We want a tower air cooler for people who build their own desktop PCs on a budget. It has to keep the processor cool, and the fans should light up, because most cases have a glass side now. Plan on 100,000 a year. It carries 130 W away with case air at up to 50 °C, every day for five years, and it may be stored anywhere between -20 and 70 °C. A fan jammed by a stray cable mustn't cook itself.

It goes on 1.6 mm boards with 4 mm holes on squares of 72, 75, 78 (that's LGA1700) and 80 mm. The processor's lid lies 6.5 to 7.5 mm over the board on LGA1700 and 7.3 to 8.2 mm on the others. The lid wants 130 to 220 N on it, for the cooler's whole life. People fit it and take it off from the front, with the board already in the case, without tools and with no more than 120 N of thumb. Keep it under 155 mm high over the board, inside 125 x 125 mm, and under 800 g. Memory up to 32 mm tall starts 50 mm from the processor's centre on the intake side, so stay above it there. Power comes from ordinary three-pin fan headers, 2.54 mm pitch, 12 V, and fans and lights together may draw 1 A.

We're a general PC hardware factory: machining, casting, sheet metal, brazing and welding, tube and wire work, plastics, electronics assembly, heat treatment and surface finishing. The usual catalogue suppliers are close by.

The designer's answer:

**What the case and the sockets allow**

The heat is 130 W. If the fans move an estimated 40 CFM (0.019 m³/s), the air warms by 130 / (0.019 × 1.09 × 1007) = 6 K. Air supply isn't the main difficulty. Getting heat from a small lid into enough fin is.

The clamp must press 130 to 220 N on lids that differ by 1.7 mm, yet yield to a 120 N thumb. These two demands pull against each other.

**Two towers with a fan between them**

Heat pipes need a straight run under the processor, then a bend. With 14 mm of flat each side of the middle and a 12 mm bend radius (two diameters of a 6 mm pipe), a leg can't rise closer than about 26 mm to the centre. One fin block spanning both rows of legs would be about 80 mm deep, and its middle would be far from any pipe. I split it into two towers, each 26 mm deep and centred 29 mm from the processor. The 32 mm gap takes a 25 mm fan. A second fan hangs on the front tower, high enough to pass over the memory, and blows the same way.

A 120 mm fan moves more air, but in the gap it would cover the clip's thumb tab, which reaches 41 mm over the board. Raised above the tab, it would end at 161 mm. A 92 mm fan is narrow enough to leave the tab open from above.

**Heat from lid to air**

Six 6 mm copper pipes with a sintered wick lie side by side in an extruded aluminium base, 22 W each if they share evenly. They are pressed flat into undercut grooves, then fly-cut with the base into one face that touches the lid. A copper plate under them would spread heat better, but 48 × 32 × 3 mm adds 41 g and a second joint in the heat's path. The price of direct touch is that the 0.2 mm skim leaves 0.3 mm of tube wall there.

Each tower has 40 aluminium fins, 0.4 mm thick at 2.2 mm pitch. A fin has about 2,060 mm² of flat face, so 80 fins give 2 × 80 × 2,060 = 0.33 m². Collars of 5.9 mm bore grip the 6 mm pipes, so no solder is needed. At 8 million fins a year a progressive die is the obvious process. It asks for one thickness, reliefs beside the folds and a pilot hole.

**Holding down on four sockets**

Four push pins straight through the cooler would sit under the towers, out of reach. A backplate would mean taking the board out. So a separate ring is pinned to the board first, and the cooler clips to it. The ring is moulded in PBT with 30% glass, for stiffness in warm air. Its slotted feet take all four hole squares.

A steel strap, screwed to the base, runs out through the gap between the towers to a lug at each side. From root to hook is 37 mm. At 0.9 mm thick, 18 mm wide at the waist and 31 mm at the root, it gives about 15 N/mm an end. It is sprung 5.4 mm, of which the ring gives back about 0.9 mm: 2 × 15 × 4.5 = 135 N. The root then sees 68 × 37 / (31 × 0.9² / 6) = 600 MPa, against about 1,300 MPa for C45 hardened to 45 HRC. It is formed soft, then hardened, plated and baked.

The spread of lids could change the load by up to 1.7 × 30 = 51 N. One pair of lugs therefore stands 0.8 mm lower, for LGA1700. The ring's holes lie on a square, so the user turns it to bring the right pair under the clip.

A 1.0 mm strap would be (1.0 / 0.9)³ = 1.37 times as stiff. That would cover the ring's creep, but it would take the thumb force from about 100 N to nearly 140 N. With a one-piece latch I have to stay at 0.9 mm.

**A latch for one thumb**

One end of the strap hooks on by a window. At the other a bent steel latch rocks on the strap's upturned end. The thumb pushes down, the leg rides over the lug's 35 degree ramp, and its window drops round the lug. A lip of 0.5 mm keeps it there. Once the leg hangs in the strap, a keeper is lanced out of it so that it can't fall out. That is why the latch stays unhardened.

**Lit fans**

We need 200,000 fans a year, enough for our own moulds. The frame is PBT. Slides form the room between its corner lugs. An LED strip lies inside the frame's middle band and shines into milky polycarbonate rims, which snap in from both faces and also form the air duct. The impeller is moulded over its shaft. Draft on the blades widens the tip gap from 0.9 mm at the back to about 1.6 mm in front.

The motor has a four-pole magnet outside a four-tooth stator, with a Hall element that times two windings. At 60 ohm each, with one on at a time, a fan draws about 12 / 60 + 1.3 / 12 = 0.31 A with its light. If the rotor jams, the controller cuts off after half a second and tries again every three, which averages about 2.4 W × 0.5 / 3 = 0.4 W. The controller's chip holds the Hall element too. It stands on the motor board, 8 degrees ahead of a slot, where the parked rotor shows it a clear pole.

The shaft runs in an oiled sintered bronze sleeve, 10 mm long, with 0.03 mm of play. Ball bearings would last longer when hot, but the usual 3 × 8 mm size would leave only 0.4 mm of wall in the 8.8 mm tube inside the stator. Rubber rings and a cap keep the oil in. The stator stands 2 mm behind the magnet's middle, so it pulls the rotor back on its thrust washer.

Two spring wires hold the front fan. The middle fan hangs by four nylon rivets from tabs of the top plate, which is screwed to both towers.

**Bought parts**

We buy magnets, winding wire, terminal pins, Hall controllers, LED strips, plugs, screws, rivets and push pins. The ring's feet pry on the push pins with an estimated 60 to 90 N each, and with up to 90 × 1.37 = 123 N under the 1.0 mm strap that the clamp load needs, so the pins must be bought for 123 N held for five years in warm air. Whether nylon ones can carry that is still to be tested.

**Order of assembly**

1. Build the fans, and rivet the middle one to the top plate.
2. Press the charged pipes into the base and fly-cut them together.
3. Screw on the clip, hang the latch and lance its keeper.
4. Press the fins on over the pipe tips, one level at a time.
5. Lower the plate with its fan between the towers and screw it down.
6. Hang the front fan on its wires. Latch on the ring and pack the push pins.

**Check against the brief**

- 130 W in 50 °C air: to be tested. The outer pipes lie near the lid's edge and will carry less than their share.
- Five years of daily use, and storage at -20 to 70 °C: to be tested, above all the sleeve bearing.
- Jammed fan: 0.4 W on average, to be tested with the restart.
- Hole squares of 72, 75, 78 and 80 mm: met. The feet guide the 4 mm pins at all four, from 72 / √2 = 50.9 to 80 / √2 = 56.6 mm from the centre, and the pins grip 14.5 mm of ring and 1.6 mm of board.
- Clamp load of 130 to 220 N for life: missed. I estimate 134 to 159 N when new, and 115 to 139 N once the ring has crept. Before release the strap must go to 1.0 mm, which leaves about 115 × 1.24 = 143 N after creep, allowing for the ring's extra give, and at most 159 × 1.37 = 218 N when new. Both margins are thin for estimates, so the load must then be measured on the lowest and highest lids, new and after creep.
- Fitting and removal from the front without tools: met for reach. The pins go in from the front, and the thumb tab ends 60 mm from the centre, 60 - 47 = 13 mm beyond the top plate. How hard the push pins press home isn't known, and must be settled with their supplier against the 120 N.
- Thumb force of 120 N: missed. Latching takes an estimated 92 to 106 N, but up to 130 N on a dry ramp, and letting go with one thumb takes 130 to 150 N. That is the price of a one-piece latch. Before release the latch must give the thumb a leverage of two, as the 1.0 mm strap would raise the force to as much as 150 × 1.37 = 206 N, and half of that is 103 N. The lever's pivot, its longer travel and its room beside the fan wire have still to be worked out. The thicker strap has to wait for it, so the model still has the 0.9 mm strap and the one-piece latch.
- Height of 155 mm: met, 140.5 mm on the highest lid.
- 125 x 125 mm: met, about 109 mm wide over latch and wire and 114 mm deep over wire and ring.
- Mass of 800 g: met on an estimated 650 g, of which the fins are 80 × 2.5 = 200 g and the pipes 6 × 39 = 234 g.
- Memory of 32 mm: met. The front fan's underside is 35.5 mm over the board on the lowest lid.
- 1 A at 12 V: met, 0.62 A for both fans with lights. Each fan has a three-way plug of 2.54 mm pitch for its header.
- A budget price at 100,000 a year: not shown. The cost of tools, bought parts and assembly has to be worked out before release.

design.py (build123d, millimetres) builds the pieces and their assembly, and ends with product, the parts list, where each made piece names the folder of its shop programs. Its other words: bodies: what moves as one, the first standing still; joins: how the copies of a body hold; joints: a tree, each at 0 in the pose drawn; after: joints that move first; cables: drawn only; order: each copy with the way it comes from, and how far; show: about six seconds of the product at work; stands: false if it is held, hung or bolted down; mounted: what a wall, door or bench holds; slack: loose by nature, but captive; beside: lies by the product; part_of: the larger machine; limbs: a latch, tab or flap that bends as part of its piece; yearly: how many are made in a year; spec: the ratings, loads, sizes and flows of such a product; turn: leaves its place by turning. Part 1 of 2:

FILE: design.py
"""Dual-tower processor cooler: six heat pipes, two lit 92 mm fans, a spring clip and a socket ring."""
from math import cos, degrees, radians, sin, sqrt, tan

from build123d import *


UP = (Align.CENTER, Align.CENTER, Align.MIN)
DOWN = (Align.CENTER, Align.CENTER, Align.MAX)
OUTWARD = (Align.MIN, Align.CENTER)
DRAFT, SHUT_OFF = 1, 3
LEAN = tan(radians(DRAFT))

# Base
LID_Z = 7.5  # top of the processor over the motherboard, 6.5 to 8.2 by its socket
BASE_W, BASE_L, BASE_H = 48, 32, 11
GROOVE_PITCH, GROOVE_Z, MOUTH_W, BELLY_D = 7.3, 1.5, 6.05, 6.4
SKIM = 0.2  # cut from ribs and pipes together, once the pipes are pressed in
CLIP_SCREW_D, CLIP_SCREW_L, CLIP_SCREW_Y, TAP_DEPTH = 3, 5, 8, 4.8  # M3

# Fin towers
TOWER_Y, STACK_Z = 29, 39.5
FINS, FIN_PITCH = 40, 2.2
FIN_W, FIN_L, FIN_T = 91, 26, 0.4
FLANGE_L, LOCK_W, LOCK_H, LOCK_PLAY = 7, 2.4, 0.6, 0.15
RECESS_W, RECESS_DEPTH = 12, 1.5
CHANNEL_X, CHANNEL_R = 44, 8
NOTCH_X, NOTCH_Y, NOTCH_W, NOTCH_SLANT = 41, 6.3, 2.4, 25
COLLAR_BORE, COLLAR_H = 5.9, 1.4
PLATE_SCREW_X, PLATE_SCREW_Y = 37.5, 8.5
PLATE_SCREW_D, PLATE_SCREW_L, PILOT_D = 2.5, 20, 2  # the thread takes nine fins

# Heat pipes
PIPE_D, PIPE_BEND_R = 6, 12
TUBE_WALL, WICK_T = 0.5, 0.4  # the wick, which draws the water back, is copper powder sintered onto the tube's bore
PIPE_WALL = TUBE_WALL + WICK_T  # sintering makes one piece of both; the wick's pores are left out
LEG_X, LEG_PITCH, KNEE_Z = 15.7, 10.3, 35.5
HEEL_Y = 26  # the lower bends stand in from the towers, clear of the ring on the lowest processor
TIP_H, OUTER_TIP_H, NECK_D = 9.5, 11.5, 3.6

# Fan frame: the standard 92 mm face; z runs from the fan's middle toward its intake
FAN_W, FAN_T, FAN_HOLES, FAN_HOLE_D = 92, 25, 82.5, 4.3
FAN_R = FAN_W / 2
FRONT_FAN_Y, FRONT_FAN_Z = -TOWER_Y - FIN_L / 2 - FAN_T / 2, 82.5
WALL, PLAY = 1.5, 0.1
BAND_W, BAND_R, BORE_R = 8, 44.2, 40.2
LUG_FACE, LUG_T, LUG_ANGLE, LUG_CHAMFER, LUG_R = 11.5, 3, 28, 3.5, 6
PAD_D, PAD_AT, LIP_W, LIP_H = 5.4, (42, 34.2), 2.6, 0.6
EDGE_W, EDGE_R = 1.3, 53.5  # each end of a lug has a raised edge, which dies away at this radius
ARROW = [(45, -1.6), (49, -1.6), (50.8, -2.8), (54.3, 0), (50.8, 2.8), (49, 1.6), (45, 1.6)]
STRUT_Z, STRUT_T, STRUT_W, LEAD_STRUT_W, STRUT_TURN = -10.8, 2.5, 3.5, 9, 279
MOTOR_PLATE_R, BRIDGE_T = 16.5, 2
LEAD_Y, LEAD_W, LEAD_D = MOTOR_PLATE_R - LEAD_STRUT_W / 2, 6.2, 1.1  # channel behind the wide strut
LEAD_PINCH = 0.6  # the channel's depth where the rear rim grips the lead
PEEP_X, PEEP_D = 33, 5
BARB_W, BARB_H, BARB_OUT, BARB_PLAY = 3, 1.8, 0.55, 0.15

# Top plate
PLATE_Z, PLATE_T, PLATE_HOLE_D = STACK_Z + FINS * FIN_PITCH, 0.8, 8
BRIDGE_W, BRIDGE_L = 94, 46
TAB_W, TAB_DROP, WINDOW_L = 7.4, 5, 11
TAB_Y = LUG_FACE + 0.15
RIVET_HOLE_D, RIVET_L, RIVET_HEAD_D, RIVET_HEAD_H = 4.2, 6, 7.4, 2
MIDDLE_FAN_Z = PLATE_Z - TAB_DROP - FAN_HOLES / 2

# Impeller
HUB_D, HUB_FRONT, HUB_BACK, LABEL_D, LABEL_T = 32, 11.8, -6, 30, 0.2
BLADES, TIP_R, TIP_ROUND = 11, 39.5, 3.5  # the blades' edges are blunt, so that they fill
BLADE_PLAN = [(15, 50, 1.6), (28, 72, 2.1), (40, 85, 2.6)]  # radius, angle, width round the axis
BLADE_TWIST = [(9.5, 0, 1, 0.05), (3, -14, 1, 0.4), (-3.5, -23, 0.75, 0.4)]  # z, turn, share of the width, height of the ribs
RIBS = (0.17, 0.4, 0.63)  # shares of the blade's span

# Bearing and motor
SHAFT_D, SHAFT_BACK, SHAFT_FRONT, GROOVE_D, GROOVE_W = 3, -7.8, 10.5, 2.5, 0.7
SLEEVE_D, SLEEVE_L, RUN_PLAY, END_PLAY, PRESS = 6.5, 10, 0.03, 0.4, 0.04
TUBE_D, TUBE_FOOT_D, SHOULDER_D, POCKET_D, CAP_SEAT_D = 8.8, 10.2, 5.4, 6.6, 7.3
KEY_W, KEY_R, STAKE_H, STAKE_STOCK = 1, 4.9, 1.3, 3
OIL_RING_D, OIL_RING_BORE, OIL_RING_T, BOSS_D, THRUST_D, THRUST_T = 4.6, 2.6, 1, 6, 5, 0.25
BOSS_Z, REAR_RING_Z = SLEEVE_L / 2 + THRUST_T + OIL_RING_T, -SLEEVE_L / 2 - END_PLAY - OIL_RING_T
WASHER_D, WASHER_T, WASHER_SLIT, CAP_D, CAP_T = 6, 0.5, 0.5, 7.8, 2
SHELL_D, SHELL_T, SHELL_BACK, SHELL_HOLE_D, SHELL_RIBS = 29, 0.5, -5.5, 9, 6
MAGNET_D, MAGNET_BORE, MAGNET_L = SHELL_D - 2 * SHELL_T - PLAY, 25, 13
STATOR_D, YOKE_D, SHOE_R, TOOTH_W, SLOT_W, START_GAP = 24, 12.4, 10.6, 3, 2.4, 0.4
STATOR_Z = -3  # the stack stands behind the magnet's middle, and so draws the rotor back onto its thrust washer
STATOR_TURN, LAMINATIONS, LAMINATION_T = 45, 8, 0.5
HALL_R, HALL_LEAD = 12, 8  # the Hall chip stands so many degrees ahead of a slot, so that the parked rotor shows it a clear pole
STATOR_H = LAMINATIONS * LAMINATION_T
INSULATOR_T, CHEEK_H, COIL_BUILD = 0.8, 2.5, 2
COIL_IN, COIL_OUT = YOKE_D / 2 + PLAY + INSULATOR_T, SHOE_R - PLAY - INSULATOR_T
STEP_Z, STAKE_Z = STATOR_Z - INSULATOR_T - CHEEK_H, STATOR_Z + STATOR_H + INSULATOR_T + CHEEK_H
TERMINAL_D, TERMINAL_L, TERMINAL_GRIP, TERMINAL_R, TERMINAL_TEETH = 0.7, 6, 2, (COIL_OUT + STATOR_D / 2) / 2, (90, 180, 270)
BOARD_D, BOARD_T, BOARD_HOLE_D, BOARD_FLAT, PAD_HOLE_D, SOLDER_HOLE_D = 30, 1, 10.8, 14, 1, 4
BOARD_Z = STRUT_Z + WALL
LEAD_PADS, LIGHT_PADS = [(3, 13 - 2 * k) for k in range(3)], [(-0.5, 13), (-0.5, 11)]
COIL_PADS = [Vector(TERMINAL_R, 0).rotate(Axis.Z, STATOR_TURN + tooth) for tooth in TERMINAL_TEETH]
STRIP_W, STRIP_T, STRIP_L, STRIP_START = 4, 1.2, 275, 24  # LED strip inside the band

# Fan wires
WIRE_D, WIRE_BEND_R, WIRE_X, HOOK_L = 1.4, 2.8, 47.9, 6
WIRE_KNEE, WIRE_SPAN, GRIP_SPAN, GRIP_L = 4, 37, 21, 6.5
WIRE_PRELOAD = 8  # degrees that each knee is sprung: about 7 N at each hook

# Socket ring: its feet take the 4 mm holes of LGA775 (72), LGA115x (75), LGA1700 (78) and LGA1366 (80)
HOLE_SQUARES, PIN_D = (72, 75, 78, 80), 4
MOTHERBOARD_T = 1.6
RING_R, RING_W, RING_Z, RING_H = 44, 5.2, 8.5, 6
RING_WALL, RING_CORE, RING_EDGE = 1.7, 1.6, 0.8
RING_FLARE = 3.5  # the bore narrows downward, under the pipes' bends, and stiffens the ring
BORE_FLATS, CORE_FLATS = 73.6, 78.8  # the ring is widest midway between its feet, where the clip bends it most
RING_TOP = RING_Z + RING_H
FOOT_W, FOOT_WALL, SOLE_H, FOOT_BLEND = 11.4, 2, 2.5, 3
PIN_RADII = [square / sqrt(2) for square in HOLE_SQUARES]
FOOT_R, FOOT_SLOT = (PIN_RADII[0] + PIN_RADII[-1]) / 2, PIN_RADII[-1] - PIN_RADII[0]
TEETH, TOOTH_PITCH = 4, 2.2
CATCH_W, CATCH_Z, CATCH_OUT, CATCH_NOSE, CATCH_RAMP = 6, 9.5, 3, 1, 35
CATCH_SEAT, CATCH_LIP = 2, 0.5
CATCHES = {0: 0, 64: 0, 90: 0.8, 116: 0}  # opposite pairs, and how much lower each stands: the low one is for LGA1700's lower lid
PIN_BARB, PIN_FLANGE_D, PIN_FLANGE_T, PIN_HEAD_D, PIN_STROKE, PIN_NECK = 2.5, 11, 2.5, 8, 4, 2  # the neck leaves room for the fingers

# Spring clip and latch
CLIP_T, CLIP_W, CLIP_BEND_R = 0.9, 18, 1.5
CLIP_ROOT, CLIP_WAIST, CLIP_KNEE, ROOT_W, ROOT_SLOPE = 8, 28, 30, 31, 2
# The crest lies low and the spoon turns up ahead of the slot, so that the latch rocks further out, toward the thumb
CREST_X, CREST_Z, SPOON_X, SPOON_L, SPOON_R, SPOON_SLOPE = 38, 24, 41.8, 11, 7.5, 35
CLIP_PRELOAD = 6  # degrees that roots and knees are sprung: about 140 N on the processor, after the ring has given
CLIP_FREE, CLIP_PUSH = 8.3, 1.5  # degrees that an arm rises when free, and is pushed on to unhook
CLIP_Z = LID_Z + BASE_H
HOOK_X, HOOK_Z = RING_R + 1.1, CATCH_Z + CATCH_LIP
LATCH_T, LATCH_W, LEG_W, LATCH_BEND_R, LATCH_TOP, THUMB_L, THUMB_SLOPE = 1.5, 14, 11, 2.5, 35.3, 15.5, 20
PIVOT_X = HOOK_X + LATCH_T / 2
PIVOT_Z = CREST_Z + (PIVOT_X - SPOON_X) * tan(radians(SPOON_SLOPE)) + CLIP_T / 2 / cos(radians(SPOON_SLOPE))
SLOT_L = 2.5  # the slot's edges stop the leg just past upright, over the catch's ramp
KEEPER_W, KEEPER_L, KEEPER_OUT, KEEPER_DROP = 2.5, 3.5, 1.8, 2.5
EYE_W, EYE_H, EYE_BAR = 6.6, 6, 2


def polar(r, angle):
    return r * cos(radians(angle)), r * sin(radians(angle))


def turned(profile, rounds=(), radius=0):
    """A body of revolution about z; the corners listed in rounds take the radius."""
    with BuildPart() as body:
        with BuildSketch(Plane.XZ) as section:
            Polygon(*profile, align=None)
            for k in rounds:
                fillet(section.vertices().sort_by_distance(profile[k])[0], radius)
        revolve(axis=Axis.Z)
    return body.part


def bent_strip(line, thickness, radius, width):
    """Sheet bent along a middle line of (x, z) corners."""
    with BuildPart() as strip:
        with BuildSketch(Plane.XZ):
            with BuildLine():
                FilletPolyline(*line, radius=radius + thickness / 2)
            trace(line_width=thickness)
        extrude(amount=width / 2, both=True)
    return strip.part


# ---- Heat sink

def groove_section(inset=0):
    """The round tube passes the groove's mouth; pressed flat, it swells into the belly and the ribs grip it."""
    with BuildSketch() as section:
        with Locations((0, GROOVE_Z)):
            Circle(BELLY_D / 2 - inset)
        Rectangle(MOUTH_W - 2 * inset, 2 * GROOVE_Z)
        split(bisect_by=Plane.ZX.offset(max(inset - SKIM, 0)))
    return section.sketch


def base_section():
    with BuildSketch() as section:
        RectangleRounded(BASE_W, BASE_H, 0.5, align=(Align.CENTER, Align.MIN))
        with GridLocations(GROOVE_PITCH, 0, 6, 1):
            add(groove_section(), mode=Mode.SUBTRACT)
    return section.sketch


def make_base():
    with BuildPart() as base:
        extrude(Plane.XZ * base_section(), BASE_L / 2, both=True)
        with Locations((0, -CLIP_SCREW_Y, BASE_H), (0, CLIP_SCREW_Y, BASE_H)):
            Hole(CLIP_SCREW_D / 2, TAP_DEPTH)
    return base.part


def pipe_line(k):
    """Corners of pipe k, counted from the middle, as far as the top plate."""
    groove, leg = (k + 0.5) * GROOVE_PITCH, LEG_X + k * LEG_PITCH
    side = [(leg, TOWER_Y, PLATE_Z + PLATE_T - LID_Z), (leg, TOWER_Y, KNEE_Z - LID_Z), (groove, HEEL_Y, GROOVE_Z)]
    return [(x, -y, z) for x, y, z in side] + side[::-1]


def bent_rod(line, diameter, radius):
    with BuildPart() as rod:
        with BuildLine() as path:
            FilletPolyline(*line, radius=radius)
        with BuildSketch(Plane(line[0], z_dir=Vector(line[1]) - Vector(line[0]))):
            Circle(diameter / 2)
        sweep(path=path.wire())
    return rod.part


def pipe_body(k, inset):
    """All of pipe k that lies deeper than inset under its skin, without the tips."""
    line = pipe_line(k)
    with BuildPart() as body:
        add(bent_rod(line, PIPE_D - 2 * inset, PIPE_BEND_R))
        split(bisect_by=Plane.XY.offset(max(inset - SKIM, 0)))
        with BuildSketch(Plane.XZ), Locations((line[2][0], 0)):  # pressed flat in its groove and skimmed
            add(groove_section(inset))
        extrude(amount=BASE_L / 2 - 2 - inset, both=True)
    return body.part


def make_heat_pipe(k):
    line = pipe_line(k)
    blunt = OUTER_TIP_H if k == 2 else TIP_H
    with BuildPart() as pipe:
        for inset, mode in (0, Mode.ADD), (PIPE_WALL, Mode.SUBTRACT):
            r, neck = PIPE_D / 2 - inset, NECK_D / 2 - inset
            with BuildPart(mode=mode):
                add(pipe_body(k, inset))
                with Locations(line[0]):  # blunt tip
                    add(turned([(0, 0), (r, 0), (r, blunt - 4.5), (neck, blunt - inset), (0, blunt - inset)], [3], 0.6))
                with Locations(line[-1]):  # necked tip, the last seal
                    add(turned([(0, 0), (r, 0), (r, 2), (neck, 5.5), (neck, TIP_H - inset), (0, TIP_H - inset)], [2, 3, 4], neck - 0.2))
    return pipe.part


PIPE_HOLES = [(side * (LEG_X + k * LEG_PITCH), 0) for side in (-1, 1) for k in range(3)]
FIN_LINE = [(side * (FIN_W - FIN_T) / 2, z) for side in (-1, 1) for z in (FIN_T / 2, FIN_T - FIN_PITCH - LOCK_H)[::side]]


def fin_notches():
    """The wire channel at each end of a fin, with a hook to either side, and the recess in each long edge."""
    with BuildSketch() as notches:
        with Locations((NOTCH_X, 0)):
            Rectangle(FIN_L / 2, FIN_L - 2 * FLANGE_L, align=OUTWARD)
        with Locations((CHANNEL_X - CHANNEL_R, 0)):
            Circle(CHANNEL_R, mode=Mode.SUBTRACT)
        for side in -1, 1:
            with Locations(Location((NOTCH_X, side * NOTCH_Y), -side * NOTCH_SLANT) * Pos(-NOTCH_W / 2, 0)):
                SlotOverall(FIN_L / 3, NOTCH_W, align=OUTWARD)
        mirror(about=Plane.YZ)
        with PolarLocations(FIN_L / 2, 2, start_angle=90):
            Trapezoid(RECESS_W + 2 * RECESS_DEPTH, 2 * RECESS_DEPTH, 45, rotation=90)
    return notches.sketch


def lock_windows():
    with BuildSketch() as windows, GridLocations(FIN_W, FIN_L - FLANGE_L, 2, 2):
        Rectangle(5 * FIN_T, LOCK_W + 2 * LOCK_PLAY)
    return windows.sketch


def make_fin():
    with BuildPart() as fin:
        add(bent_strip(FIN_LINE, FIN_T, FIN_T, FIN_L))
        with BuildSketch(Plane.YZ):  # each flange ends in a tongue, which a window of the fin below keeps in line
            with Locations((0, FIN_T - FIN_PITCH - LOCK_H / 2)):
                Rectangle(FIN_L, LOCK_H)
                with GridLocations(FIN_L - FLANGE_L, 0, 2, 1):
                    Rectangle(LOCK_W, LOCK_H, mode=Mode.SUBTRACT)
        extrude(amount=FIN_W, both=True, mode=Mode.SUBTRACT)
        extrude(lock_windows(), FIN_T, both=True, mode=Mode.SUBTRACT)
        extrude(fin_notches(), 2 * FIN_PITCH, both=True, mode=Mode.SUBTRACT)
        with GridLocations(2 * PLATE_SCREW_X, 2 * PLATE_SCREW_Y, 2, 2):
            Hole(PILOT_D / 2)
        with BuildSketch(Plane.XZ):
            with BuildLine():
                r = (COLLAR_BORE + FIN_T) / 2
                FilletPolyline((r + 2 * FIN_T, FIN_T / 2), (r, FIN_T / 2), (r, COLLAR_H), radius=1.5 * FIN_T)
            trace(line_width=FIN_T)
        collar = revolve(axis=Axis.Z, mode=Mode.PRIVATE)
        with Locations(*PIPE_HOLES):
            Hole(r + 2 * FIN_T)
            add(collar)
    return fin.part


PLATE_SCREWS = [(i * PLATE_SCREW_X, j * (TOWER_Y + PLATE_SCREW_Y)) for j in (-1, 1) for i in (-1, 1)]
TAB_LINE = [(side * (TAB_Y + PLATE_T / 2), z) for side in (-1, 1) for z in (PLATE_T / 2, -TAB_DROP - TAB_W / 2)[::side]]


def plate_face():
    with BuildSketch() as face:
        RectangleRounded(FIN_W, 2 * TOWER_Y + FIN_L, 1)
        with GridLocations(0, 2 * TOWER_Y, 1, 2):
            add(fin_notches(), mode=Mode.SUBTRACT)
            with Locations(*PIPE_HOLES):
                Circle(PLATE_HOLE_D / 2, mode=Mode.SUBTRACT)
        RectangleRounded(BRIDGE_W, BRIDGE_L, 1)
        with Locations(*PLATE_SCREWS):
            Circle(PLATE_SCREW_D / 2 + 0.2, mode=Mode.SUBTRACT)
        with GridLocations(FAN_HOLES, 2 * TAB_Y - 3 * PLATE_T + WINDOW_L, 2, 2):
            RectangleRounded(TAB_W + 2 * PLATE_T, WINDOW_L, 0.3, mode=Mode.SUBTRACT)
    return face.sketch


def make_top_plate():
    with BuildPart() as plate:
        with GridLocations(FAN_HOLES, 0, 2, 1):  # lanced tabs that carry the middle fan
            add(bent_strip(TAB_LINE, PLATE_T, PLATE_T, TAB_W), rotation=(0, 0, 90))
        fillet(plate.edges().filter_by(Axis.Y).group_by(Axis.Z)[0], TAB_W / 2 - 0.1)
        with Locations(Plane.XZ), Locations((-FAN_HOLES / 2, -TAB_DROP), (FAN_HOLES / 2, -TAB_DROP)):
            Hole(RIVET_HOLE_D / 2)
        extrude(plate_face(), PLATE_T)
    return plate.part


# ---- Mounting

def ring_catch(drop):
    """Its ramp leads the latch in and its lip keeps it."""
    crown, nose, seat = RING_TOP - CATCH_Z, CATCH_OUT - PLAY, CATCH_LIP - drop
    with BuildPart() as catch:
        with BuildSketch(Plane.XZ), Locations((RING_R, CATCH_Z)):
            Polygon((-1.5, seat), (CATCH_SEAT, seat), (CATCH_SEAT + PLAY, -drop), (CATCH_OUT, -drop), (nose, CATCH_NOSE),
                    (nose - (crown - CATCH_NOSE) * tan(radians(CATCH_RAMP)), crown), (-1.5, crown), align=None)
        extrude(amount=CATCH_W / 2, both=True)
        draft(catch.faces().filter_by(Axis.Y), Plane.XY.offset(CATCH_Z - drop), DRAFT)
    return catch.part


def make_socket_ring():
    bore = RING_R - RING_W
    with BuildPart() as opening:
        with BuildSketch(Plane.XY.offset(RING_Z)):
            Rectangle(BORE_FLATS, BORE_FLATS)
        extrude(amount=RING_H, taper=-DRAFT)
        add(turned([(0, RING_Z), (bore - RING_FLARE, RING_Z), (bore + PLAY, RING_TOP - RING_EDGE), (bore + PLAY + RING_EDGE, RING_TOP),
                    (0, RING_TOP)]), mode=Mode.INTERSECT)
    with BuildPart() as ring:
        with BuildSketch(Plane.XY.offset(RING_Z)) as plan:
            Circle(RING_R)
            with PolarLocations(0, 4, 45):
                SlotOverall(PIN_RADII[-1] + FOOT_W / 2, FOOT_W, align=OUTWARD)
            fillet(plan.vertices().filter_by(lambda corner: corner.Y and Vector(corner).length < RING_R + PLAY), FOOT_BLEND)
        extrude(amount=RING_H, taper=DRAFT)
        add(opening.part, mode=Mode.SUBTRACT)
        for z, width, height, mode in ((RING_Z, FOOT_W, SOLE_H - RING_Z, Mode.ADD), (SOLE_H, FOOT_W - FOOT_WALL, -SOLE_H, Mode.ADD),
                                       (RING_TOP, FOOT_W - 2 * FOOT_WALL, SOLE_H + 1 - RING_TOP, Mode.SUBTRACT)):
            with BuildSketch(Plane.XY.offset(z)), PolarLocations(FOOT_R, 4, 45):
                SlotCenterToCenter(FOOT_SLOT, width)
            extrude(amount=height, taper=DRAFT, mode=mode)
        for r in PIN_RADII:  # a guide for the push pin at each hole square
            with PolarLocations(r, 4, 45):
                Hole((PIN_D + PLAY) / 2)
        with Locations((0, 0, RING_TOP)), PolarLocations(FOOT_R, 4, 45), GridLocations(TOOTH_PITCH, 0, TEETH, 1):  # the pin's flange bears on these teeth
            Box(1.2, FOOT_W + 1, 1.2, rotation=(0, 45, 0), mode=Mode.SUBTRACT)
        for angle, drop in CATCHES.items():
            catch = ring_catch(drop)
            with PolarLocations(0, 2, angle):
                add(catch)
        with BuildSketch() as land:
            Circle(bore + RING_WALL)
            Rectangle(CORE_FLATS, CORE_FLATS, mode=Mode.INTERSECT)
        with BuildSketch(Plane.XY.offset(RING_Z)):  # cored from below, deeply only beside the feet
            Circle(RING_R - RING_WALL)
            add(land.sketch, mode=Mode.SUBTRACT)
        extrude(amount=RING_CORE, taper=DRAFT, mode=Mode.SUBTRACT)
        with BuildSketch(Plane.XY.offset(RING_Z)), PolarLocations(bore + RING_WALL + PLAY, 4, 45):
            Rectangle(4.4, FOOT_W - 2 * FOOT_WALL, align=OUTWARD)
        extrude(amount=RING_H - FOOT_WALL, taper=DRAFT, mode=Mode.SUBTRACT)
    return ring.part

# The clip as it sits over a processor; the bow of its sprung arms is drawn straight
CLIP_ARM = [(CLIP_ROOT, CLIP_T / 2), (CLIP_KNEE, CLIP_T / 2 + (CLIP_KNEE - CLIP_ROOT) * tan(radians(ROOT_SLOPE))), (CREST_X, CREST_Z - CLIP_Z)]
SPOON_TIP = Vector(SPOON_X, CREST_Z - CLIP_Z) + polar(SPOON_L, SPOON_SLOPE)
CLIP_LINE = [(-HOOK_X, HOOK_Z - EYE_BAR - CLIP_Z), (-HOOK_X, CREST_Z - CLIP_Z), *[(-x, z) for x, z in CLIP_ARM[::-1]],
             *CLIP_ARM, (SPOON_X, CREST_Z - CLIP_Z), (SPOON_TIP.X, SPOON_TIP.Y)]
CLIP_WINGS = [(i * x, j * width / 2) for j in (-1, 1) for i in (j, -j) for x, width in ((CLIP_WAIST, CLIP_W), (CLIP_ROOT + 0.5, ROOT_W))[::i * j]]

LATCH_LINE = [(0, HOOK_Z - EYE_BAR - LATCH_TOP), (0, 0), polar(THUMB_L, THUMB_SLOPE)]


def eye():
    """The window that hooks under a catch of the ring; x runs up from the end of the leg."""
    with BuildSketch() as window, Locations((EYE_BAR, 0)):
        RectangleRounded(EYE_H, EYE_W, 0.6, align=OUTWARD)
    return window.sketch


def latch_slot():
    """The latch's leg hangs through it; x runs up the spoon's slope, to 0 at its tip."""
    pivot = (SPOON_TIP.X - PIVOT_X - CLIP_T / 2 * sin(radians(SPOON_SLOPE))) / cos(radians(SPOON_SLOPE))
    with BuildSketch() as slot, Locations((-pivot - SLOT_L, 0)):
        RectangleRounded(SLOT_L, LEG_W + 0.6, 0.3, align=OUTWARD)
    return slot.sketch


def make_spring_clip():
    ahead, rise = polar(1, SPOON_SLOPE)
    with BuildPart() as clip:
        with BuildSketch():  # the arms widen toward their roots, so that they are stressed evenly
            Rectangle(3 * HOOK_X, CLIP_W)
            Polygon(*CLIP_WINGS, align=None)
        extrude(amount=LATCH_TOP, both=True)
        add(bent_strip(CLIP_LINE, CLIP_T, CLIP_BEND_R, ROOT_W), mode=Mode.INTERSECT)
        spoon = Plane((SPOON_TIP.X, 0, SPOON_TIP.Y), (ahead, 0, rise), (-rise, 0, ahead))
        fillet(clip.edges().filter_by(Axis(spoon.origin, spoon.z_dir)).group_by(Axis.X)[-1], SPOON_R)
        extrude(spoon * latch_slot(), CLIP_T, both=True, mode=Mode.SUBTRACT)
        leg = Plane((-HOOK_X, 0, CLIP_LINE[0][1]), (0, 0, 1), (1, 0, 0))  # the fixed hook
        extrude(leg * eye(), CLIP_T, both=True, mode=Mode.SUBTRACT)
        with GridLocations(0, 2 * CLIP_SCREW_Y, 1, 2):
            Hole(CLIP_SCREW_D / 2 + 0.2)
    return clip.part


def latch_outline(length):
    """A narrow leg with the eye, and shoulders that rock on the clip's spoon; x runs up from the end of the leg."""
    shoulder = PIVOT_Z - HOOK_Z + EYE_BAR
    with BuildSketch() as outline:
        Rectangle(shoulder, LEG_W, align=OUTWARD)
        with Locations((shoulder, 0)):
            Rectangle(length - shoulder, LATCH_W, align=OUTWARD)
        ends = outline.vertices().group_by(Axis.X)
        fillet(ends[0] + ends[-1], 1.5)
        fillet(ends[1], 0.3)
        add(eye(), mode=Mode.SUBTRACT)
    return outline.sketch


def formed_latch():
    """The latch before its keeper is set."""
    leg = Plane((0, 0, LATCH_LINE[0][1]), (0, 0, 1), (1, 0, 0))
    with BuildPart() as latch:
        add(bent_strip(LATCH_LINE, LATCH_T, LATCH_BEND_R, LATCH_W))
        fillet(latch.edges().filter_by(lambda edge: abs(edge.length - LATCH_T) < 0.01).group_by(Axis.Z)[-1], 1.5)
        extrude(leg * latch_outline(LATCH_TOP + THUMB_L), 2 * THUMB_L, both=True, mode=Mode.INTERSECT)
    return latch.part


def make_latch():
    # Once the leg is through the clip, a punch lances out a keeper that no longer passes the slot
    with BuildPart() as latch:
        add(formed_latch())
        for out, mode in (0, Mode.SUBTRACT), (KEEPER_OUT, Mode.ADD):
            with BuildSketch(Plane.XZ), Locations((-LATCH_T / 2, PIVOT_Z - KEEPER_DROP - LATCH_TOP)):
                Polygon((0, -KEEPER_L), (LATCH_T, -KEEPER_L), (LATCH_T + out, 0), (out, 0), align=None)
            extrude(amount=KEEPER_W / 2, both=True, mode=mode)
    return latch.part


def wire_line():
    """Corners of the right-hand wire about the front fan's centre: hook, arm, seat in the fins, finger grip."""
    out = Vector(polar(1, NOTCH_SLANT))
    seat = Vector(NOTCH_X, -TOWER_Y - NOTCH_Y - FRONT_FAN_Y) + Vector(polar((NOTCH_W - WIRE_D) / 2, NOTCH_SLANT - 90))
    lip, grip = seat + out * ((WIRE_X - seat.X) / out.X), seat + out * GRIP_L
    face, hook = -LUG_FACE - WIRE_D / 2, (FAN_HOLES - (FAN_HOLE_D - WIRE_D) / sqrt(2)) / 2
    half = [(hook, face + HOOK_L, hook), (hook, face, hook), (WIRE_X, face, hook), (WIRE_X, -WIRE_KNEE, WIRE_SPAN / 2),
            (lip.X, lip.Y, WIRE_SPAN / 2), (seat.X, seat.Y, WIRE_SPAN / 2), (seat.X, seat.Y, GRIP_SPAN / 2), (grip.X, grip.Y, GRIP_SPAN / 2)]
    return half + [(x, y, -z) for x, y, z in half[::-1]]


def make_fan_wire():
    return bent_rod(wire_line(), WIRE_D, WIRE_BEND_R)


# ---- Fan

def struts(play=0):
    """Four struts that leave the motor plate at a tangent; the wide one carries the lead."""
    with BuildSketch() as plan:
        for k, width in enumerate((LEAD_STRUT_W, STRUT_W, STRUT_W, STRUT_W)):
            with Locations(Rot(0, 0, STRUT_TURN + 90 * k) * Pos(0, MOTOR_PLATE_R - width / 2)):
                Rectangle(FAN_R, width + 2 * play, align=OUTWARD)
    return plan.sketch


def lead_channel():
    with BuildPart() as channel:
        with BuildSketch(Location((0, 0, STRUT_Z), STRUT_TURN)), Locations((2, LEAD_Y)):
            Rectangle(FAN_R, LEAD_W, align=OUTWARD)
        extrude(amount=LEAD_D + 2 * PLAY)
        with Locations((0, 0, STRUT_Z + LEAD_PINCH)):
            add(make_disc(2 * FAN_W, LEAD_D, 2 * BORE_R), mode=Mode.SUBTRACT)
    return channel.part


def lug_gap():
    """The room between front and rear lugs, with the windows for the rims' barbs."""
    r, z, flare = FAN_R + PLAY + WALL, LUG_FACE - LUG_T, 1.5 * LEAN * FAN_W
    with BuildPart() as gap:
        add(turned([(r, -z), (r + FAN_W, -z - flare), (r + FAN_W, z + flare), (r, z)], [0, 3], 1))
        with BuildSketch(Plane.YZ), GridLocations(FAN_W / sqrt(2), BAND_W + BARB_H + 2 * BARB_PLAY, 2, 2):
            Rectangle(BARB_W, BARB_H)
        extrude(amount=FAN_R, both=True)
        Cylinder(FAN_R, FAN_T, mode=Mode.SUBTRACT)
    return gap.part


def moulded_frame():
    """The fan frame before its bearing tube is staked."""
    band, seat = BAND_W / 2, FAN_R + PLAY
    root, end = polar(BORE_R, LUG_ANGLE), (FAN_R, FAN_R * tan(radians(LUG_ANGLE)))
    corner, web = (FAN_R, FAN_R - LUG_CHAMFER), STRUT_Z + STRUT_T
    sleeve, mouth, cap = SLEEVE_L / 2, STAKE_Z + STAKE_STOCK, STRUT_Z + CAP_T
    with BuildPart() as spider:
        for strut in struts().faces():
            extrude(strut, FAN_T / 2, taper=DRAFT)
    with BuildPart() as support:
        with Locations((0, 0, STRUT_Z)):
            add(spider.part)
            Cylinder(MOTOR_PLATE_R + PLAY, STRUT_T, align=UP)
        add(turned([(0, STRUT_Z), (BORE_R + WALL, STRUT_Z), (BORE_R + WALL + 0.6, -band), (BAND_R + 1, -band), (BAND_R + 1, BRIDGE_T - band),
                    (BORE_R + 0.2, BRIDGE_T - band), (BORE_R, web), (0, web)]), mode=Mode.INTERSECT)
        extrude(Plane.XY.offset(BOARD_Z).rotated((0, 0, STRUT_TURN)) * board_outline(2 * PLAY), BOARD_T, mode=Mode.SUBTRACT)
        add(lead_channel(), mode=Mode.SUBTRACT)
        with Locations(Rot(0, 0, STRUT_TURN) * Pos(PEEP_X, LEAD_Y)):
            Hole(PEEP_D / 2)
        with BuildSketch(Location((0, 0, STRUT_Z), STRUT_TURN)):  # openings under the solder pads
            with Locations((-2, BOARD_HOLE_D / 2 + 0.3)):
                Rectangle(BOARD_D / 2, BOARD_D / 2, align=Align.MIN)
            Circle(BOARD_D / 2 + 2 * PLAY, mode=Mode.INTERSECT)
            with Locations(*COIL_PADS):
                Circle(SOLDER_HOLE_D / 2)
        extrude(amount=WALL, mode=Mode.SUBTRACT)
        # Bearing tube
        add(turned([(0, STRUT_Z), (TUBE_FOOT_D / 2 + PLAY, STRUT_Z), (TUBE_FOOT_D / 2, STEP_Z), ((TUBE_D + PLAY) / 2, STEP_Z),
                    (TUBE_D / 2, STATOR_Z), (TUBE_D / 2, STATOR_Z + STATOR_H), (TUBE_D / 2 - PLAY, mouth), (0, mouth)]))
        with BuildSketch(Location((0, 0, STEP_Z), STRUT_TURN + STATOR_TURN)):  # this key times the stator to the Hall chip
            Rectangle(KEY_R + PLAY, KEY_W, align=Align.MIN)
        extrude(amount=STATOR_Z + STATOR_H - STEP_Z, taper=0.6)
        add(turned([(0, STRUT_Z), (CAP_D / 2 + PLAY, STRUT_Z), (CAP_SEAT_D / 2, STRUT_Z + 0.5), (CAP_SEAT_D / 2, cap), (POCKET_D / 2, cap),
                    (POCKET_D / 2 - PLAY, -sleeve - 1), (SHOULDER_D / 2, -sleeve - 1), (SHOULDER_D / 2, -sleeve),
                    (SLEEVE_D / 2, -sleeve), (SLEEVE_D / 2, 1), (SLEEVE_D / 2 + PLAY, mouth), (0, mouth)]), mode=Mode.SUBTRACT)
    with BuildSketch() as lug:
        Polygon(root, end, corner, corner[::-1], end[::-1], root[::-1], align=None)
        fillet([lug.vertices().sort_by_distance(p)[0] for p in (end, end[::-1])], LUG_R)
    with BuildPart() as edges:
        with BuildSketch(Plane.XY.offset(LUG_FACE)):
            offset(lug.sketch, -3 * PLAY)
            offset(lug.sketch, -EDGE_W, mode=Mode.SUBTRACT)
        extrude(amount=FAN_T / 2 - LUG_FACE)
        with Locations((0, 0, LUG_FACE)):
            Cone(EDGE_R, EDGE_R - LUG_R, 2 * (FAN_T / 2 - LUG_FACE), align=UP, mode=Mode.INTERSECT)
    with BuildPart() as frame:
        with BuildSketch(), PolarLocations(0, 4):
            add(lug.sketch)
        extrude(amount=LUG_FACE, taper=DRAFT)
        with BuildSketch(Plane.XY.offset(LUG_FACE)), PolarLocations(0, 4):  # raised pads
            Polygon(*ARROW, align=None, rotation=45)
            with Locations(PAD_AT, PAD_AT[::-1]):
                Circle(PAD_D / 2)
        extrude(amount=FAN_T / 2 - LUG_FACE)
        with BuildSketch(Plane.XZ), Locations((FAN_R, LUG_FACE)):  # a lip rises toward the rim
            Polygon((0, 0), (LIP_W, 0), (WALL / 2, LIP_H), (0, LIP_H), align=None)
        lip = revolve(axis=Axis.Z, revolution_arc=88 - 2 * LUG_ANGLE, mode=Mode.PRIVATE)
        with PolarLocations(0, 4, LUG_ANGLE + 1):
            add(lip)
        with PolarLocations(0, 4):
            add(edges.part)
        Cone(FAN_R, FAN_R - band * LEAN, band, align=UP)
        with Locations((0, 0, band)):
            Cone(seat, seat + FAN_T * LEAN, FAN_T, align=UP, mode=Mode.SUBTRACT)
        mirror(about=Plane.XY)
        Cone(BAND_R, BAND_R + BAND_W * LEAN, BAND_W, mode=Mode.SUBTRACT)
        add(lug_gap(), mode=Mode.SUBTRACT)
        with GridLocations(FAN_HOLES, FAN_HOLES, 2, 2):
            Hole(FAN_HOLE_D / 2)
        add(support.part)
    return frame.part


def make_fan_frame():
    # A hot punch upsets the tube's mouth, outward over the stator and inward over the sleeve
    with BuildPart() as frame:
        add(moulded_frame())
        with Locations((0, 0, STAKE_Z)):
            Cylinder(TUBE_FOOT_D / 2, STAKE_STOCK, align=UP, mode=Mode.SUBTRACT)
        add(Pos(0, 0, STAKE_Z) * make_disc(TUBE_FOOT_D, STAKE_H, SHOULDER_D) - make_sleeve())
    return frame.part


def make_front_rim():
    edge, face = BAND_W / 2, FAN_T / 2
    crest, floor, lean = edge + BARB_H, face - WALL, 0.15
    with BuildPart() as barb:
        with BuildSketch(Plane.XZ):
            Polygon((FAN_R - 1, edge), (FAN_R - PLAY, edge), (FAN_R + BARB_OUT, crest - 0.4), (FAN_R + BARB_OUT, crest), (FAN_R - 1, crest), align=None)
        extrude(amount=BARB_W / 2, both=True)
    with BuildPart() as rim:
        add(turned([(BORE_R, PLAY), (BORE_R + WALL, PLAY), (BORE_R + WALL + lean, floor), (FAN_R - WALL - lean, floor), (FAN_R - WALL, edge),
                    (FAN_R, edge), (FAN_R, crest), (FAN_R - lean, face), (BORE_R + lean, face)], [2, 3, 7, 8], 1.1))
        with PolarLocations(0, 4, 45):
            add(barb.part)
    return rim.part


def rim_slots():
    """Slots for the struts, and the lead's way out."""
    depth = FAN_T / 2 - WALL
    mouth = 2 * PLAY + depth * tan(radians(SHUT_OFF))
    with BuildPart() as slots:
        with BuildSketch():
            add(struts(mouth))
            Circle(FAN_R - WALL - 0.9, mode=Mode.INTERSECT)
            with Locations(Rot(0, 0, STRUT_TURN) * Pos(0, LEAD_Y)):
                Rectangle(FAN_R + 1, LEAD_W + 2 * mouth, align=OUTWARD)
        extrude(amount=-depth, taper=SHUT_OFF)
    return slots.part


def make_rear_rim():
    with BuildPart() as rim:
        add(make_front_rim(), rotation=(180, 0, 0))
        add(rim_slots(), mode=Mode.SUBTRACT)
    return rim.part


def blade_edge(side):
    return [polar(r, angle + side * degrees(width / 2 / r)) for r, angle, width in BLADE_PLAN]


def between(first, second):
    """The face between two arcs of three points."""
    with BuildSketch() as face:
        with BuildLine():
            ThreePointArc(*first)
            Line(first[2], second[2])
            ThreePointArc(*second[::-1])
            Line(second[0], first[0])
        make_face()
    return face.sketch


def blade_shadow(wider=0):
    """The wedge of room behind a blade, from its middle to just short of the next blade."""
    with BuildPart() as wedge:
        for k, (z, turn, *_) in enumerate(BLADE_TWIST):
            with BuildSketch(Location((0, 0, z), turn)):
                add(between(blade_edge(0), [Vector(point).rotate(Axis.Z, 0.5 + wider + 2 * k - turn) for point in blade_edge(1)]))
        loft()
    return wedge.part


def blade_sweep(inset=0):
    """The room that the blades turn in; it rounds their leading tips."""
    front, r = BLADE_TWIST[0][0] - PLAY - inset, TIP_R - inset
    return turned([(0, HUB_BACK), (r, HUB_BACK), (r - (front - HUB_BACK) * tan(radians(SHUT_OFF)), front), (0, front)], [2], TIP_ROUND)


def make_impeller():
    hub, bore, roof = HUB_D / 2, SHELL_D / 2, HUB_FRONT - WALL
    leading, trailing = BLADE_TWIST[0][0], BLADE_TWIST[-1][0]
    with BuildPart() as blade:
        for z, turn, full, rib in BLADE_TWIST:
            face = Edge.make_three_point_arc(*blade_edge(-full))
            with BuildSketch(Location((0, 0, z), turn)):
                add(between(blade_edge(-full), blade_edge(full)))
                with Locations(*[Plane(face @ share, face % share, (0, 0, 1)) for share in RIBS]):
                    Polygon((0, -rib), (0.5, 0.7 - rib), (-0.5, 0.7 - rib), align=None)
        loft()
        # behind each blade the hub's draft runs the other way
        add(blade_shadow() & turned([(0, trailing + PLAY), (hub + 0.35, trailing + PLAY), (hub + 0.6, leading - 2 * PLAY), (0, leading - 2 * PLAY)]))
        add(blade_sweep(), mode=Mode.INTERSECT)
    with BuildPart() as impeller:
        add(turned([(0, HUB_FRONT), (0, BOSS_Z), (BOSS_D / 2, BOSS_Z), (BOSS_D / 2 + PLAY, roof), (bore, roof),
                    (bore + 0.3, HUB_BACK), (hub + 0.3, HUB_BACK), (hub, HUB_FRONT)], [3, 4, 7], 0.8))
        with PolarLocations(0, BLADES):
            add(blade.part)
        with Locations((0, 0, SHELL_BACK)), PolarLocations(bore + 0.52, SHELL_RIBS):  # ribs centre the shell
            Cylinder(0.5, roof - SHELL_BACK, align=UP)
        add(make_shaft(), mode=Mode.SUBTRACT)
    return impeller.part


def make_shaft():
    r, groove = (SHAFT_D - RUN_PLAY) / 2, REAR_RING_Z - WASHER_T
    with BuildPart() as shaft:
        with Locations((0, 0, SHAFT_BACK)):
            Cylinder(r, SHAFT_FRONT - SHAFT_BACK, align=UP)
        chamfer(shaft.edges().filter_by(GeomType.CIRCLE), 0.4)
        with Locations((0, 0, groove)):
            add(make_disc(SHAFT_D, GROOVE_W, GROOVE_D), mode=Mode.SUBTRACT)
    return shaft.part


def make_disc(diameter, thickness, hole=0):
    with BuildPart() as disc:
        Cylinder(diameter / 2, thickness, align=UP)
        if hole:
            Hole(hole / 2)
    return disc.part


def make_hub_label():
    return make_disc(LABEL_D, LABEL_T)


def make_oil_ring():
    return make_disc(OIL_RING_D, OIL_RING_T, OIL_RING_BORE)


def make_thrust_washer():
    return make_disc(THRUST_D, THRUST_T, SHAFT_D + PLAY)


def make_oil_cap():
    return make_disc(CAP_D, CAP_T)


def make_sleeve():
    r, end = (SLEEVE_D + PRESS) / 2, SLEEVE_L / 2
    half = [(SHAFT_D / 2, end), (r - 0.5, end), (r - 0.15, end - 0.3), (r, end - 0.3)]
    return turned(half + [(x, -z) for x, z in half[::-1]])


def make_split_washer():
    with BuildPart() as washer:
        with BuildSketch():
            Circle(WASHER_D / 2)
            Circle((GROOVE_D + PLAY) / 2, mode=Mode.SUBTRACT)
            Rectangle(WASHER_D, WASHER_SLIT, align=OUTWARD, mode=Mode.SUBTRACT)
        extrude(amount=WASHER_T)
    return washer.part


def cup(inset=0, back=SHELL_BACK):
    r, roof = SHELL_D / 2 - inset, HUB_FRONT - WALL - inset
    return turned([(0, back), (r, back), (r, roof), (0, roof)], [2], 4 * SHELL_T - inset)


def make_rotor_shell():
    with BuildPart() as shell:
        add(cup())
        add(cup(SHELL_T), mode=Mode.SUBTRACT)
        Hole(SHELL_HOLE_D / 2)
    return shell.part


def stator_plan(skin=0):
    """Yoke, four teeth and their pole shoes, with a skin on all that faces the slots."""
    with BuildSketch() as plan:
        Circle(STATOR_D / 2)
        Circle(SHOE_R - skin, mode=Mode.SUBTRACT)
        with PolarLocations(SHOE_R, 4, 45):
            Rectangle(2 * SLOT_W, SLOT_W, mode=Mode.SUBTRACT)
        with PolarLocations(0, 4):
            Rectangle(SHOE_R + PLAY, TOOTH_W + 2 * skin, align=OUTWARD)
        Circle(YOKE_D / 2 + skin)
    return plan.sketch


def make_lamination():
    with BuildPart() as lamination:
        with BuildSketch():
            add(stator_plan())
            Circle((TUBE_D - PRESS / 2) / 2, mode=Mode.SUBTRACT)
            with Locations((0, KEY_W / 2)):  # the keyway lies off centre, so that a sheet fits one way up only
                Rectangle(KEY_R + 1.5 * PLAY, KEY_W + 2 * PLAY, align=OUTWARD, mode=Mode.SUBTRACT)
            with PolarLocations(STATOR_D / 2 - START_GAP, 4, -35):  # a wider gap at the entering horn parks the rotor past its dead point
                Rectangle(START_GAP + PLAY, SHOE_R, align=OUTWARD, mode=Mode.SUBTRACT)
        extrude(amount=LAMINATION_T)
    return lamination.part


def make_insulator():
    """Half a bobbin: cheeks keep the turns on the teeth, and a skirt lines the slots and holds the stack in line."""
    skirt, top, flare = (STATOR_H - PLAY) / 2, INSULATOR_T + CHEEK_H, CHEEK_H * LEAN / 2
    with BuildPart() as insulator:
        with BuildSketch(Plane.XY.offset(-skirt)):
            add(stator_plan(PLAY + INSULATOR_T))
            Circle(TUBE_D / 2 + PLAY, mode=Mode.SUBTRACT)
            Rectangle(KEY_R + 2 * PLAY, 2 * (KEY_W + PLAY), align=OUTWARD, mode=Mode.SUBTRACT)
        extrude(amount=skirt + top)
        extrude(stator_plan(PLAY), -skirt, mode=Mode.SUBTRACT)
        add(turned([(COIL_IN - flare, INSULATOR_T), (COIL_OUT + flare, INSULATOR_T), (COIL_OUT + 2 * flare, top), (COIL_IN - 2 * flare, top)]), mode=Mode.SUBTRACT)
        with Locations(*[(*polar(TERMINAL_R, tooth), top) for tooth in TERMINAL_TEETH]):
            Hole(TERMINAL_D / 2 - PRESS, TERMINAL_GRIP)
    return insulator.part


def make_winding():
    width, height = TOOTH_W + 2 * (PLAY + INSULATOR_T), STATOR_H + 2 * INSULATOR_T
    with BuildPart() as coil:
        with BuildSketch(Plane.YZ):
            RectangleRounded(width + 2 * COIL_BUILD, height + 2 * COIL_BUILD, COIL_BUILD)
            Rectangle(width, height, mode=Mode.SUBTRACT)
        extrude(amount=STATOR_D / 2)
        Cylinder(COIL_OUT, 2 * height, mode=Mode.INTERSECT)
        Hole(COIL_IN)
    with BuildPart() as winding:
        with Locations((0, 0, -(height + COIL_BUILD) / 2)):  # the wire runs on from coil to coil
            add(make_disc(2 * COIL_IN + 1, 0.3, 2 * (COIL_IN + PLAY)))
        with PolarLocations(0, 4):
            add(coil.part)
    return winding.part


def board_outline(play=0):
    with BuildSketch() as outline:
        Circle(BOARD_D / 2 + play)
        split(bisect_by=Plane.YZ.offset(-BOARD_FLAT - play))  # the flat keys it in the motor plate
    return outline.sketch


def make_board():
    with BuildPart() as board:
        extrude(board_outline(), BOARD_T)
        Hole(BOARD_HOLE_D / 2)
        with Locations(*COIL_PADS):
            Hole(PAD_HOLE_D / 2)
    return board.part


# ---- Bought parts

def make_magnet():
    return make_disc(MAGNET_D, MAGNET_L, MAGNET_BORE)

def make_hall_controller():
    with BuildPart() as controller:
        Box(1.6, 2.9, 1.1, align=UP)
        with GridLocations(0, 0.95, 1, 3):
            Box(2.8, 0.4, 0.2, align=UP)
    return controller.part

def make_led_strip():
    with BuildPart() as strip:
        with BuildSketch(Plane.XZ.rotated((0, 0, STRIP_START))), Locations((BAND_R + BRIDGE_T * LEAN - 0.02, 0)):
            Polygon((-STRIP_T, 0), (0, 0), (STRIP_W * LEAN, STRIP_W), (-STRIP_T, STRIP_W), align=None)
        revolve(axis=Axis.Z, revolution_arc=degrees(STRIP_L / BAND_R))
    return strip.part


def make_screw(diameter, length, head_d, head_h):
    with BuildPart() as screw:
        Cylinder(head_d / 2, head_h, align=UP)
        fillet(screw.edges().sort_by(Axis.Z)[-1], 0.7 * head_h)
        Cylinder(diameter / 2, length, align=DOWN)
        chamfer(screw.edges().sort_by(Axis.Z)[0], diameter / 5)
        with Locations((0, 0, head_h)), PolarLocations(0, 2, angular_range=180):
            Box(head_d / 2, 0.7, 1.4 * head_h, mode=Mode.SUBTRACT)
    return screw.part


def make_push_pin():
    """Barbed split sleeve, its spreading pin drawn back; z runs from the head. The flange sits on top of a foot, and the barb under the motherboard."""
    r, collar = (PIN_D - PLAY) / 2, WALL + PIN_NECK
    flange = collar + PIN_STROKE
    seat = flange + PIN_FLANGE_T
    barb = seat + RING_TOP + MOTHERBOARD_T
    with BuildPart() as pin:
        add(turned([(0, 0), (PIN_HEAD_D / 2, 0), (PIN_HEAD_D / 2, WALL), (r, WALL), (r, collar), (1, collar), (1, flange), (PIN_FLANGE_D / 2, flange),
                    (PIN_FLANGE_D / 2, seat), (r, seat), (r, barb), (r + 0.6, barb), (r - 0.6, barb + PIN_BARB), (0, barb + PIN_BARB)]))
        with Locations((0, 0, barb - PIN_STROKE)):
            Box(2 * PIN_D, 1.6, PIN_STROKE + PIN_BARB, align=UP, mode=Mode.SUBTRACT)
    return pin.part


def make_snap_rivet():
    """Its pin is pushed home, and spreads the split shank behind the lug."""
    r, head, grip = PIN_D / 2, RIVET_HEAD_D / 2, TAB_Y + PLATE_T - LUG_FACE + LUG_T
    return turned([(0, -RIVET_L), (r - 0.4, -RIVET_L), (r + 0.6, -grip - 0.8), (FAN_HOLE_D / 2, -grip), (r, 1 - grip), (RIVET_HOLE_D / 2, -PLATE_T),
                   (RIVET_HOLE_D / 2, 0), (head, 0), (head, RIVET_HEAD_H), (0, RIVET_HEAD_H)], [8], 1.2)


def make_plug():
    """Fan plug, three ways at 2.54 mm: ground, 12 V, speed."""
    with BuildPart() as plug:
        Box(8.1, 12.8, 4.8, align=UP)
        with Locations((-3, 0, 4.8), (3, 0, 4.8)):
            Box(0.8, 9, 1, align=UP)
        with Locations((0, 6.4, 2.4)), GridLocations(2.54, 0, 3, 1):
            Box(1, 12, 1, mode=Mode.SUBTRACT)
    return plug.part


FANS = [Location((0, FRONT_FAN_Y, FRONT_FAN_Z), (90, 0, 0)), Location((0, 0, MIDDLE_FAN_Z), (90, 0, 0))]
MOTORS = [fan * Rot(0, 0, STRUT_TURN) for fan in FANS]
PLUGS = [(-22, 78, 0), (-10, 78, 0)]
# The leads' ways from the fans to their plugs
LEAD_WAYS = [[(16, -46, 28), (24, -42, 17), (32, -28, 17.5), (32, -14, 26), (32, 0, 30), (35, 18, 27), (34, 38, 21), (12, 56, 13)],
             [(21, 13, 30), (29, 21, 21), (31, 30, 17.5), (22, 40, 17), (8, 54, 7)]]
COIL_AT, LEAD_COILS = (-16, 78, 6), (18, 27)  # each lead's slack lies in a turn round the plugs
PIN_PLACES = [(-74, 56 + 14 * k, 0) for k in range(4)]  # the push pins come loose, until the ring goes on a motherboard
LIGHT_SLACK = [[(13, -45, 34), (4, -46, 21), (2, -47, 23), (11, -48, 33)], []]

if __name__ == "__main__":
    fin, wire, frame, impeller = make_fin(), make_fan_wire(), make_fan_frame(), make_impeller()
    front_rim, rear_rim, lamination, insulator = make_front_rim(), make_rear_rim(), make_lamination(), make_insulator()
    inner_pipe, middle_pipe, outer_pipe = map(make_heat_pipe, range(3))
    pair = [Location((0, 0, LID_Z), turn) for turn in (0, 180)]
    stator_ends = [Location((0, 0, STATOR_Z), (180, 0, 0)), Pos(0, 0, STATOR_Z + STATOR_H)]
    stators = [motor * Rot(0, 0, STATOR_TURN) for motor in MOTORS]  # a slot stands just past the Hall chip
    tabs = [Location((i * FAN_HOLES / 2, j * (TAB_Y + PLATE_T), PLATE_Z - TAB_DROP), (-90 * j, 0, 0)) for j in (-1, 1) for i in (-1, 1)]
    assembly = Compound(children=[
        Location() * make_socket_ring(),  # Socket ring-1
        *[Pos(place) * make_push_pin() for place in PIN_PLACES],  # Push pin
        Pos(0, 0, LID_Z) * make_base(),  # Base-1
        *[place * inner_pipe for place in pair],  # Inner heat pipe
        *[place * middle_pipe for place in pair],  # Middle heat pipe
        *[place * outer_pipe for place in pair],  # Outer heat pipe
        Pos(0, 0, CLIP_Z) * make_spring_clip(),  # Spring clip-1
        *[Pos(0, y, CLIP_Z + CLIP_T) * make_screw(CLIP_SCREW_D, CLIP_SCREW_L, 5.6, 2.4) for y in (-CLIP_SCREW_Y, CLIP_SCREW_Y)],  # Clip screw, thread lock
        Pos(HOOK_X, 0, LATCH_TOP) * make_latch(),  # Latch-1
        *[Pos(0, y, STACK_Z + (k + 1) * FIN_PITCH - FIN_T) * fin for y in (-TOWER_Y, TOWER_Y) for k in range(FINS)],  # Fin
        Pos(0, 0, PLATE_Z) * make_top_plate(),  # Top plate-1
        *[Pos(x, y, PLATE_Z + PLATE_T) * make_screw(PLATE_SCREW_D, PLATE_SCREW_L, 5.4, 1.2) for x, y in PLATE_SCREWS],  # Plate screw
        *[place * make_snap_rivet() for place in tabs],  # Snap rivet
        *[Location((0, FRONT_FAN_Y, FRONT_FAN_Z), (0, turn, 0)) * wire for turn in (0, 180)],  # Fan wire
        *[fan * frame for fan in FANS],  # Fan frame
        *[fan * front_rim for fan in FANS],  # Front rim
        *[fan * rear_rim for fan in FANS],  # Rear rim
        *[motor * Pos(0, 0, BRIDGE_T - BAND_W / 2) * make_led_strip() for motor in MOTORS],  # LED strip
        *[fan * make_sleeve() for fan in FANS],  # Sleeve bearing
        *[motor * Pos(0, 0, BOARD_Z) * make_board() for motor in MOTORS],  # Motor board
        *[motor * Rot(0, 0, -HALL_LEAD) * Pos(HALL_R, 0, BOARD_Z + BOARD_T) * make_hall_controller() for motor in MOTORS],  # Hall controller
        *[stator * Pos(0, 0, STATOR_Z + k * LAMINATION_T) * lamination for stator in stators for k in range(LAMINATIONS)],  # Lamination
        *[stator * end * insulator for stator in stators for end in stator_ends],  # Insulator
        *[motor * Pos(pad.X, pad.Y, STEP_Z + TERMINAL_GRIP - TERMINAL_L) * make_disc(TERMINAL_D, TERMINAL_L) for motor in MOTORS for pad in COIL_PADS],  # Terminal pin
        *[stator * Pos(0, 0, STATOR_Z + STATOR_H / 2) * make_winding() for stator in stators],  # Winding
        *[fan * impeller for fan in FANS],  # Impeller
        *[fan * make_shaft() for fan in FANS],  # Shaft
        *[fan * make_rotor_shell() for fan in FANS],  # Rotor shell
        *[fan * Pos(0, 0, SHELL_BACK) * make_magnet() for fan in FANS],  # Magnet
        *[fan * Pos(0, 0, z) * make_oil_ring() for fan in FANS for z in (BOSS_Z - OIL_RING_T, REAR_RING_Z)],  # Oil ring
        *[fan * Pos(0, 0, SLEEVE_L / 2) * make_thrust_washer() for fan in FANS],  # Thrust washer
        *[fan * Pos(0, 0, REAR_RING_Z - WASHER_T) * make_split_washer() for fan in FANS],  # Split washer
        *[fan * Pos(0, 0, STRUT_Z) * make_oil_cap() for fan in FANS],  # Oil cap
        *[fan * Pos(0, 0, HUB_FRONT) * make_hub_label() for fan in FANS],  # Hub label
        *[fan * Pos(0, 0, STRUT_Z - LABEL_T) * make_hub_label() for fan in FANS],  # Back label
        *[Pos(place) * make_plug() for place in PLUGS],  # Fan plug
    ])


def copies(name, count, group=0):
    return [f"{name}-{group * count + k + 1}" for k in range(count)]


def made(name, material, finish, **more):
    return {name: {"folder": name.lower().replace(" ", "_"), "material": material, "finish": finish, **more}}


def forming_screw(name, diameter, pitch, length):
    return {"bought": f"{name} {diameter} x {length}", "material": "steel", "finish": "nickel steel",
            "threads": [{"male": True, "d": diameter, "pitch": -pitch, "from": [0, 0, 0], "to": [0, 0, -length]}]}


def put(names, way, travel):
    return {"put": [names] if isinstance(names, str) else names, "from": way, "travel": travel}


TOP, BELOW, FRONT, BACK = [0, 0, 1], [0, 0, -1], [0, -1, 0], [0, 1, 0]
PIPES = [copy for place in ("Inner", "Middle", "Outer") for copy in copies(f"{place} heat pipe", 2)]
FAN_NAMES = {1: "front fan", 2: "middle fan"}


def rotor(n):
    return [f"{name}-{n}" for name in ("Impeller", "Shaft", "Rotor shell", "Magnet", "Hub label", "Thrust washer", "Split washer")] + copies("Oil ring", 2, n - 1)
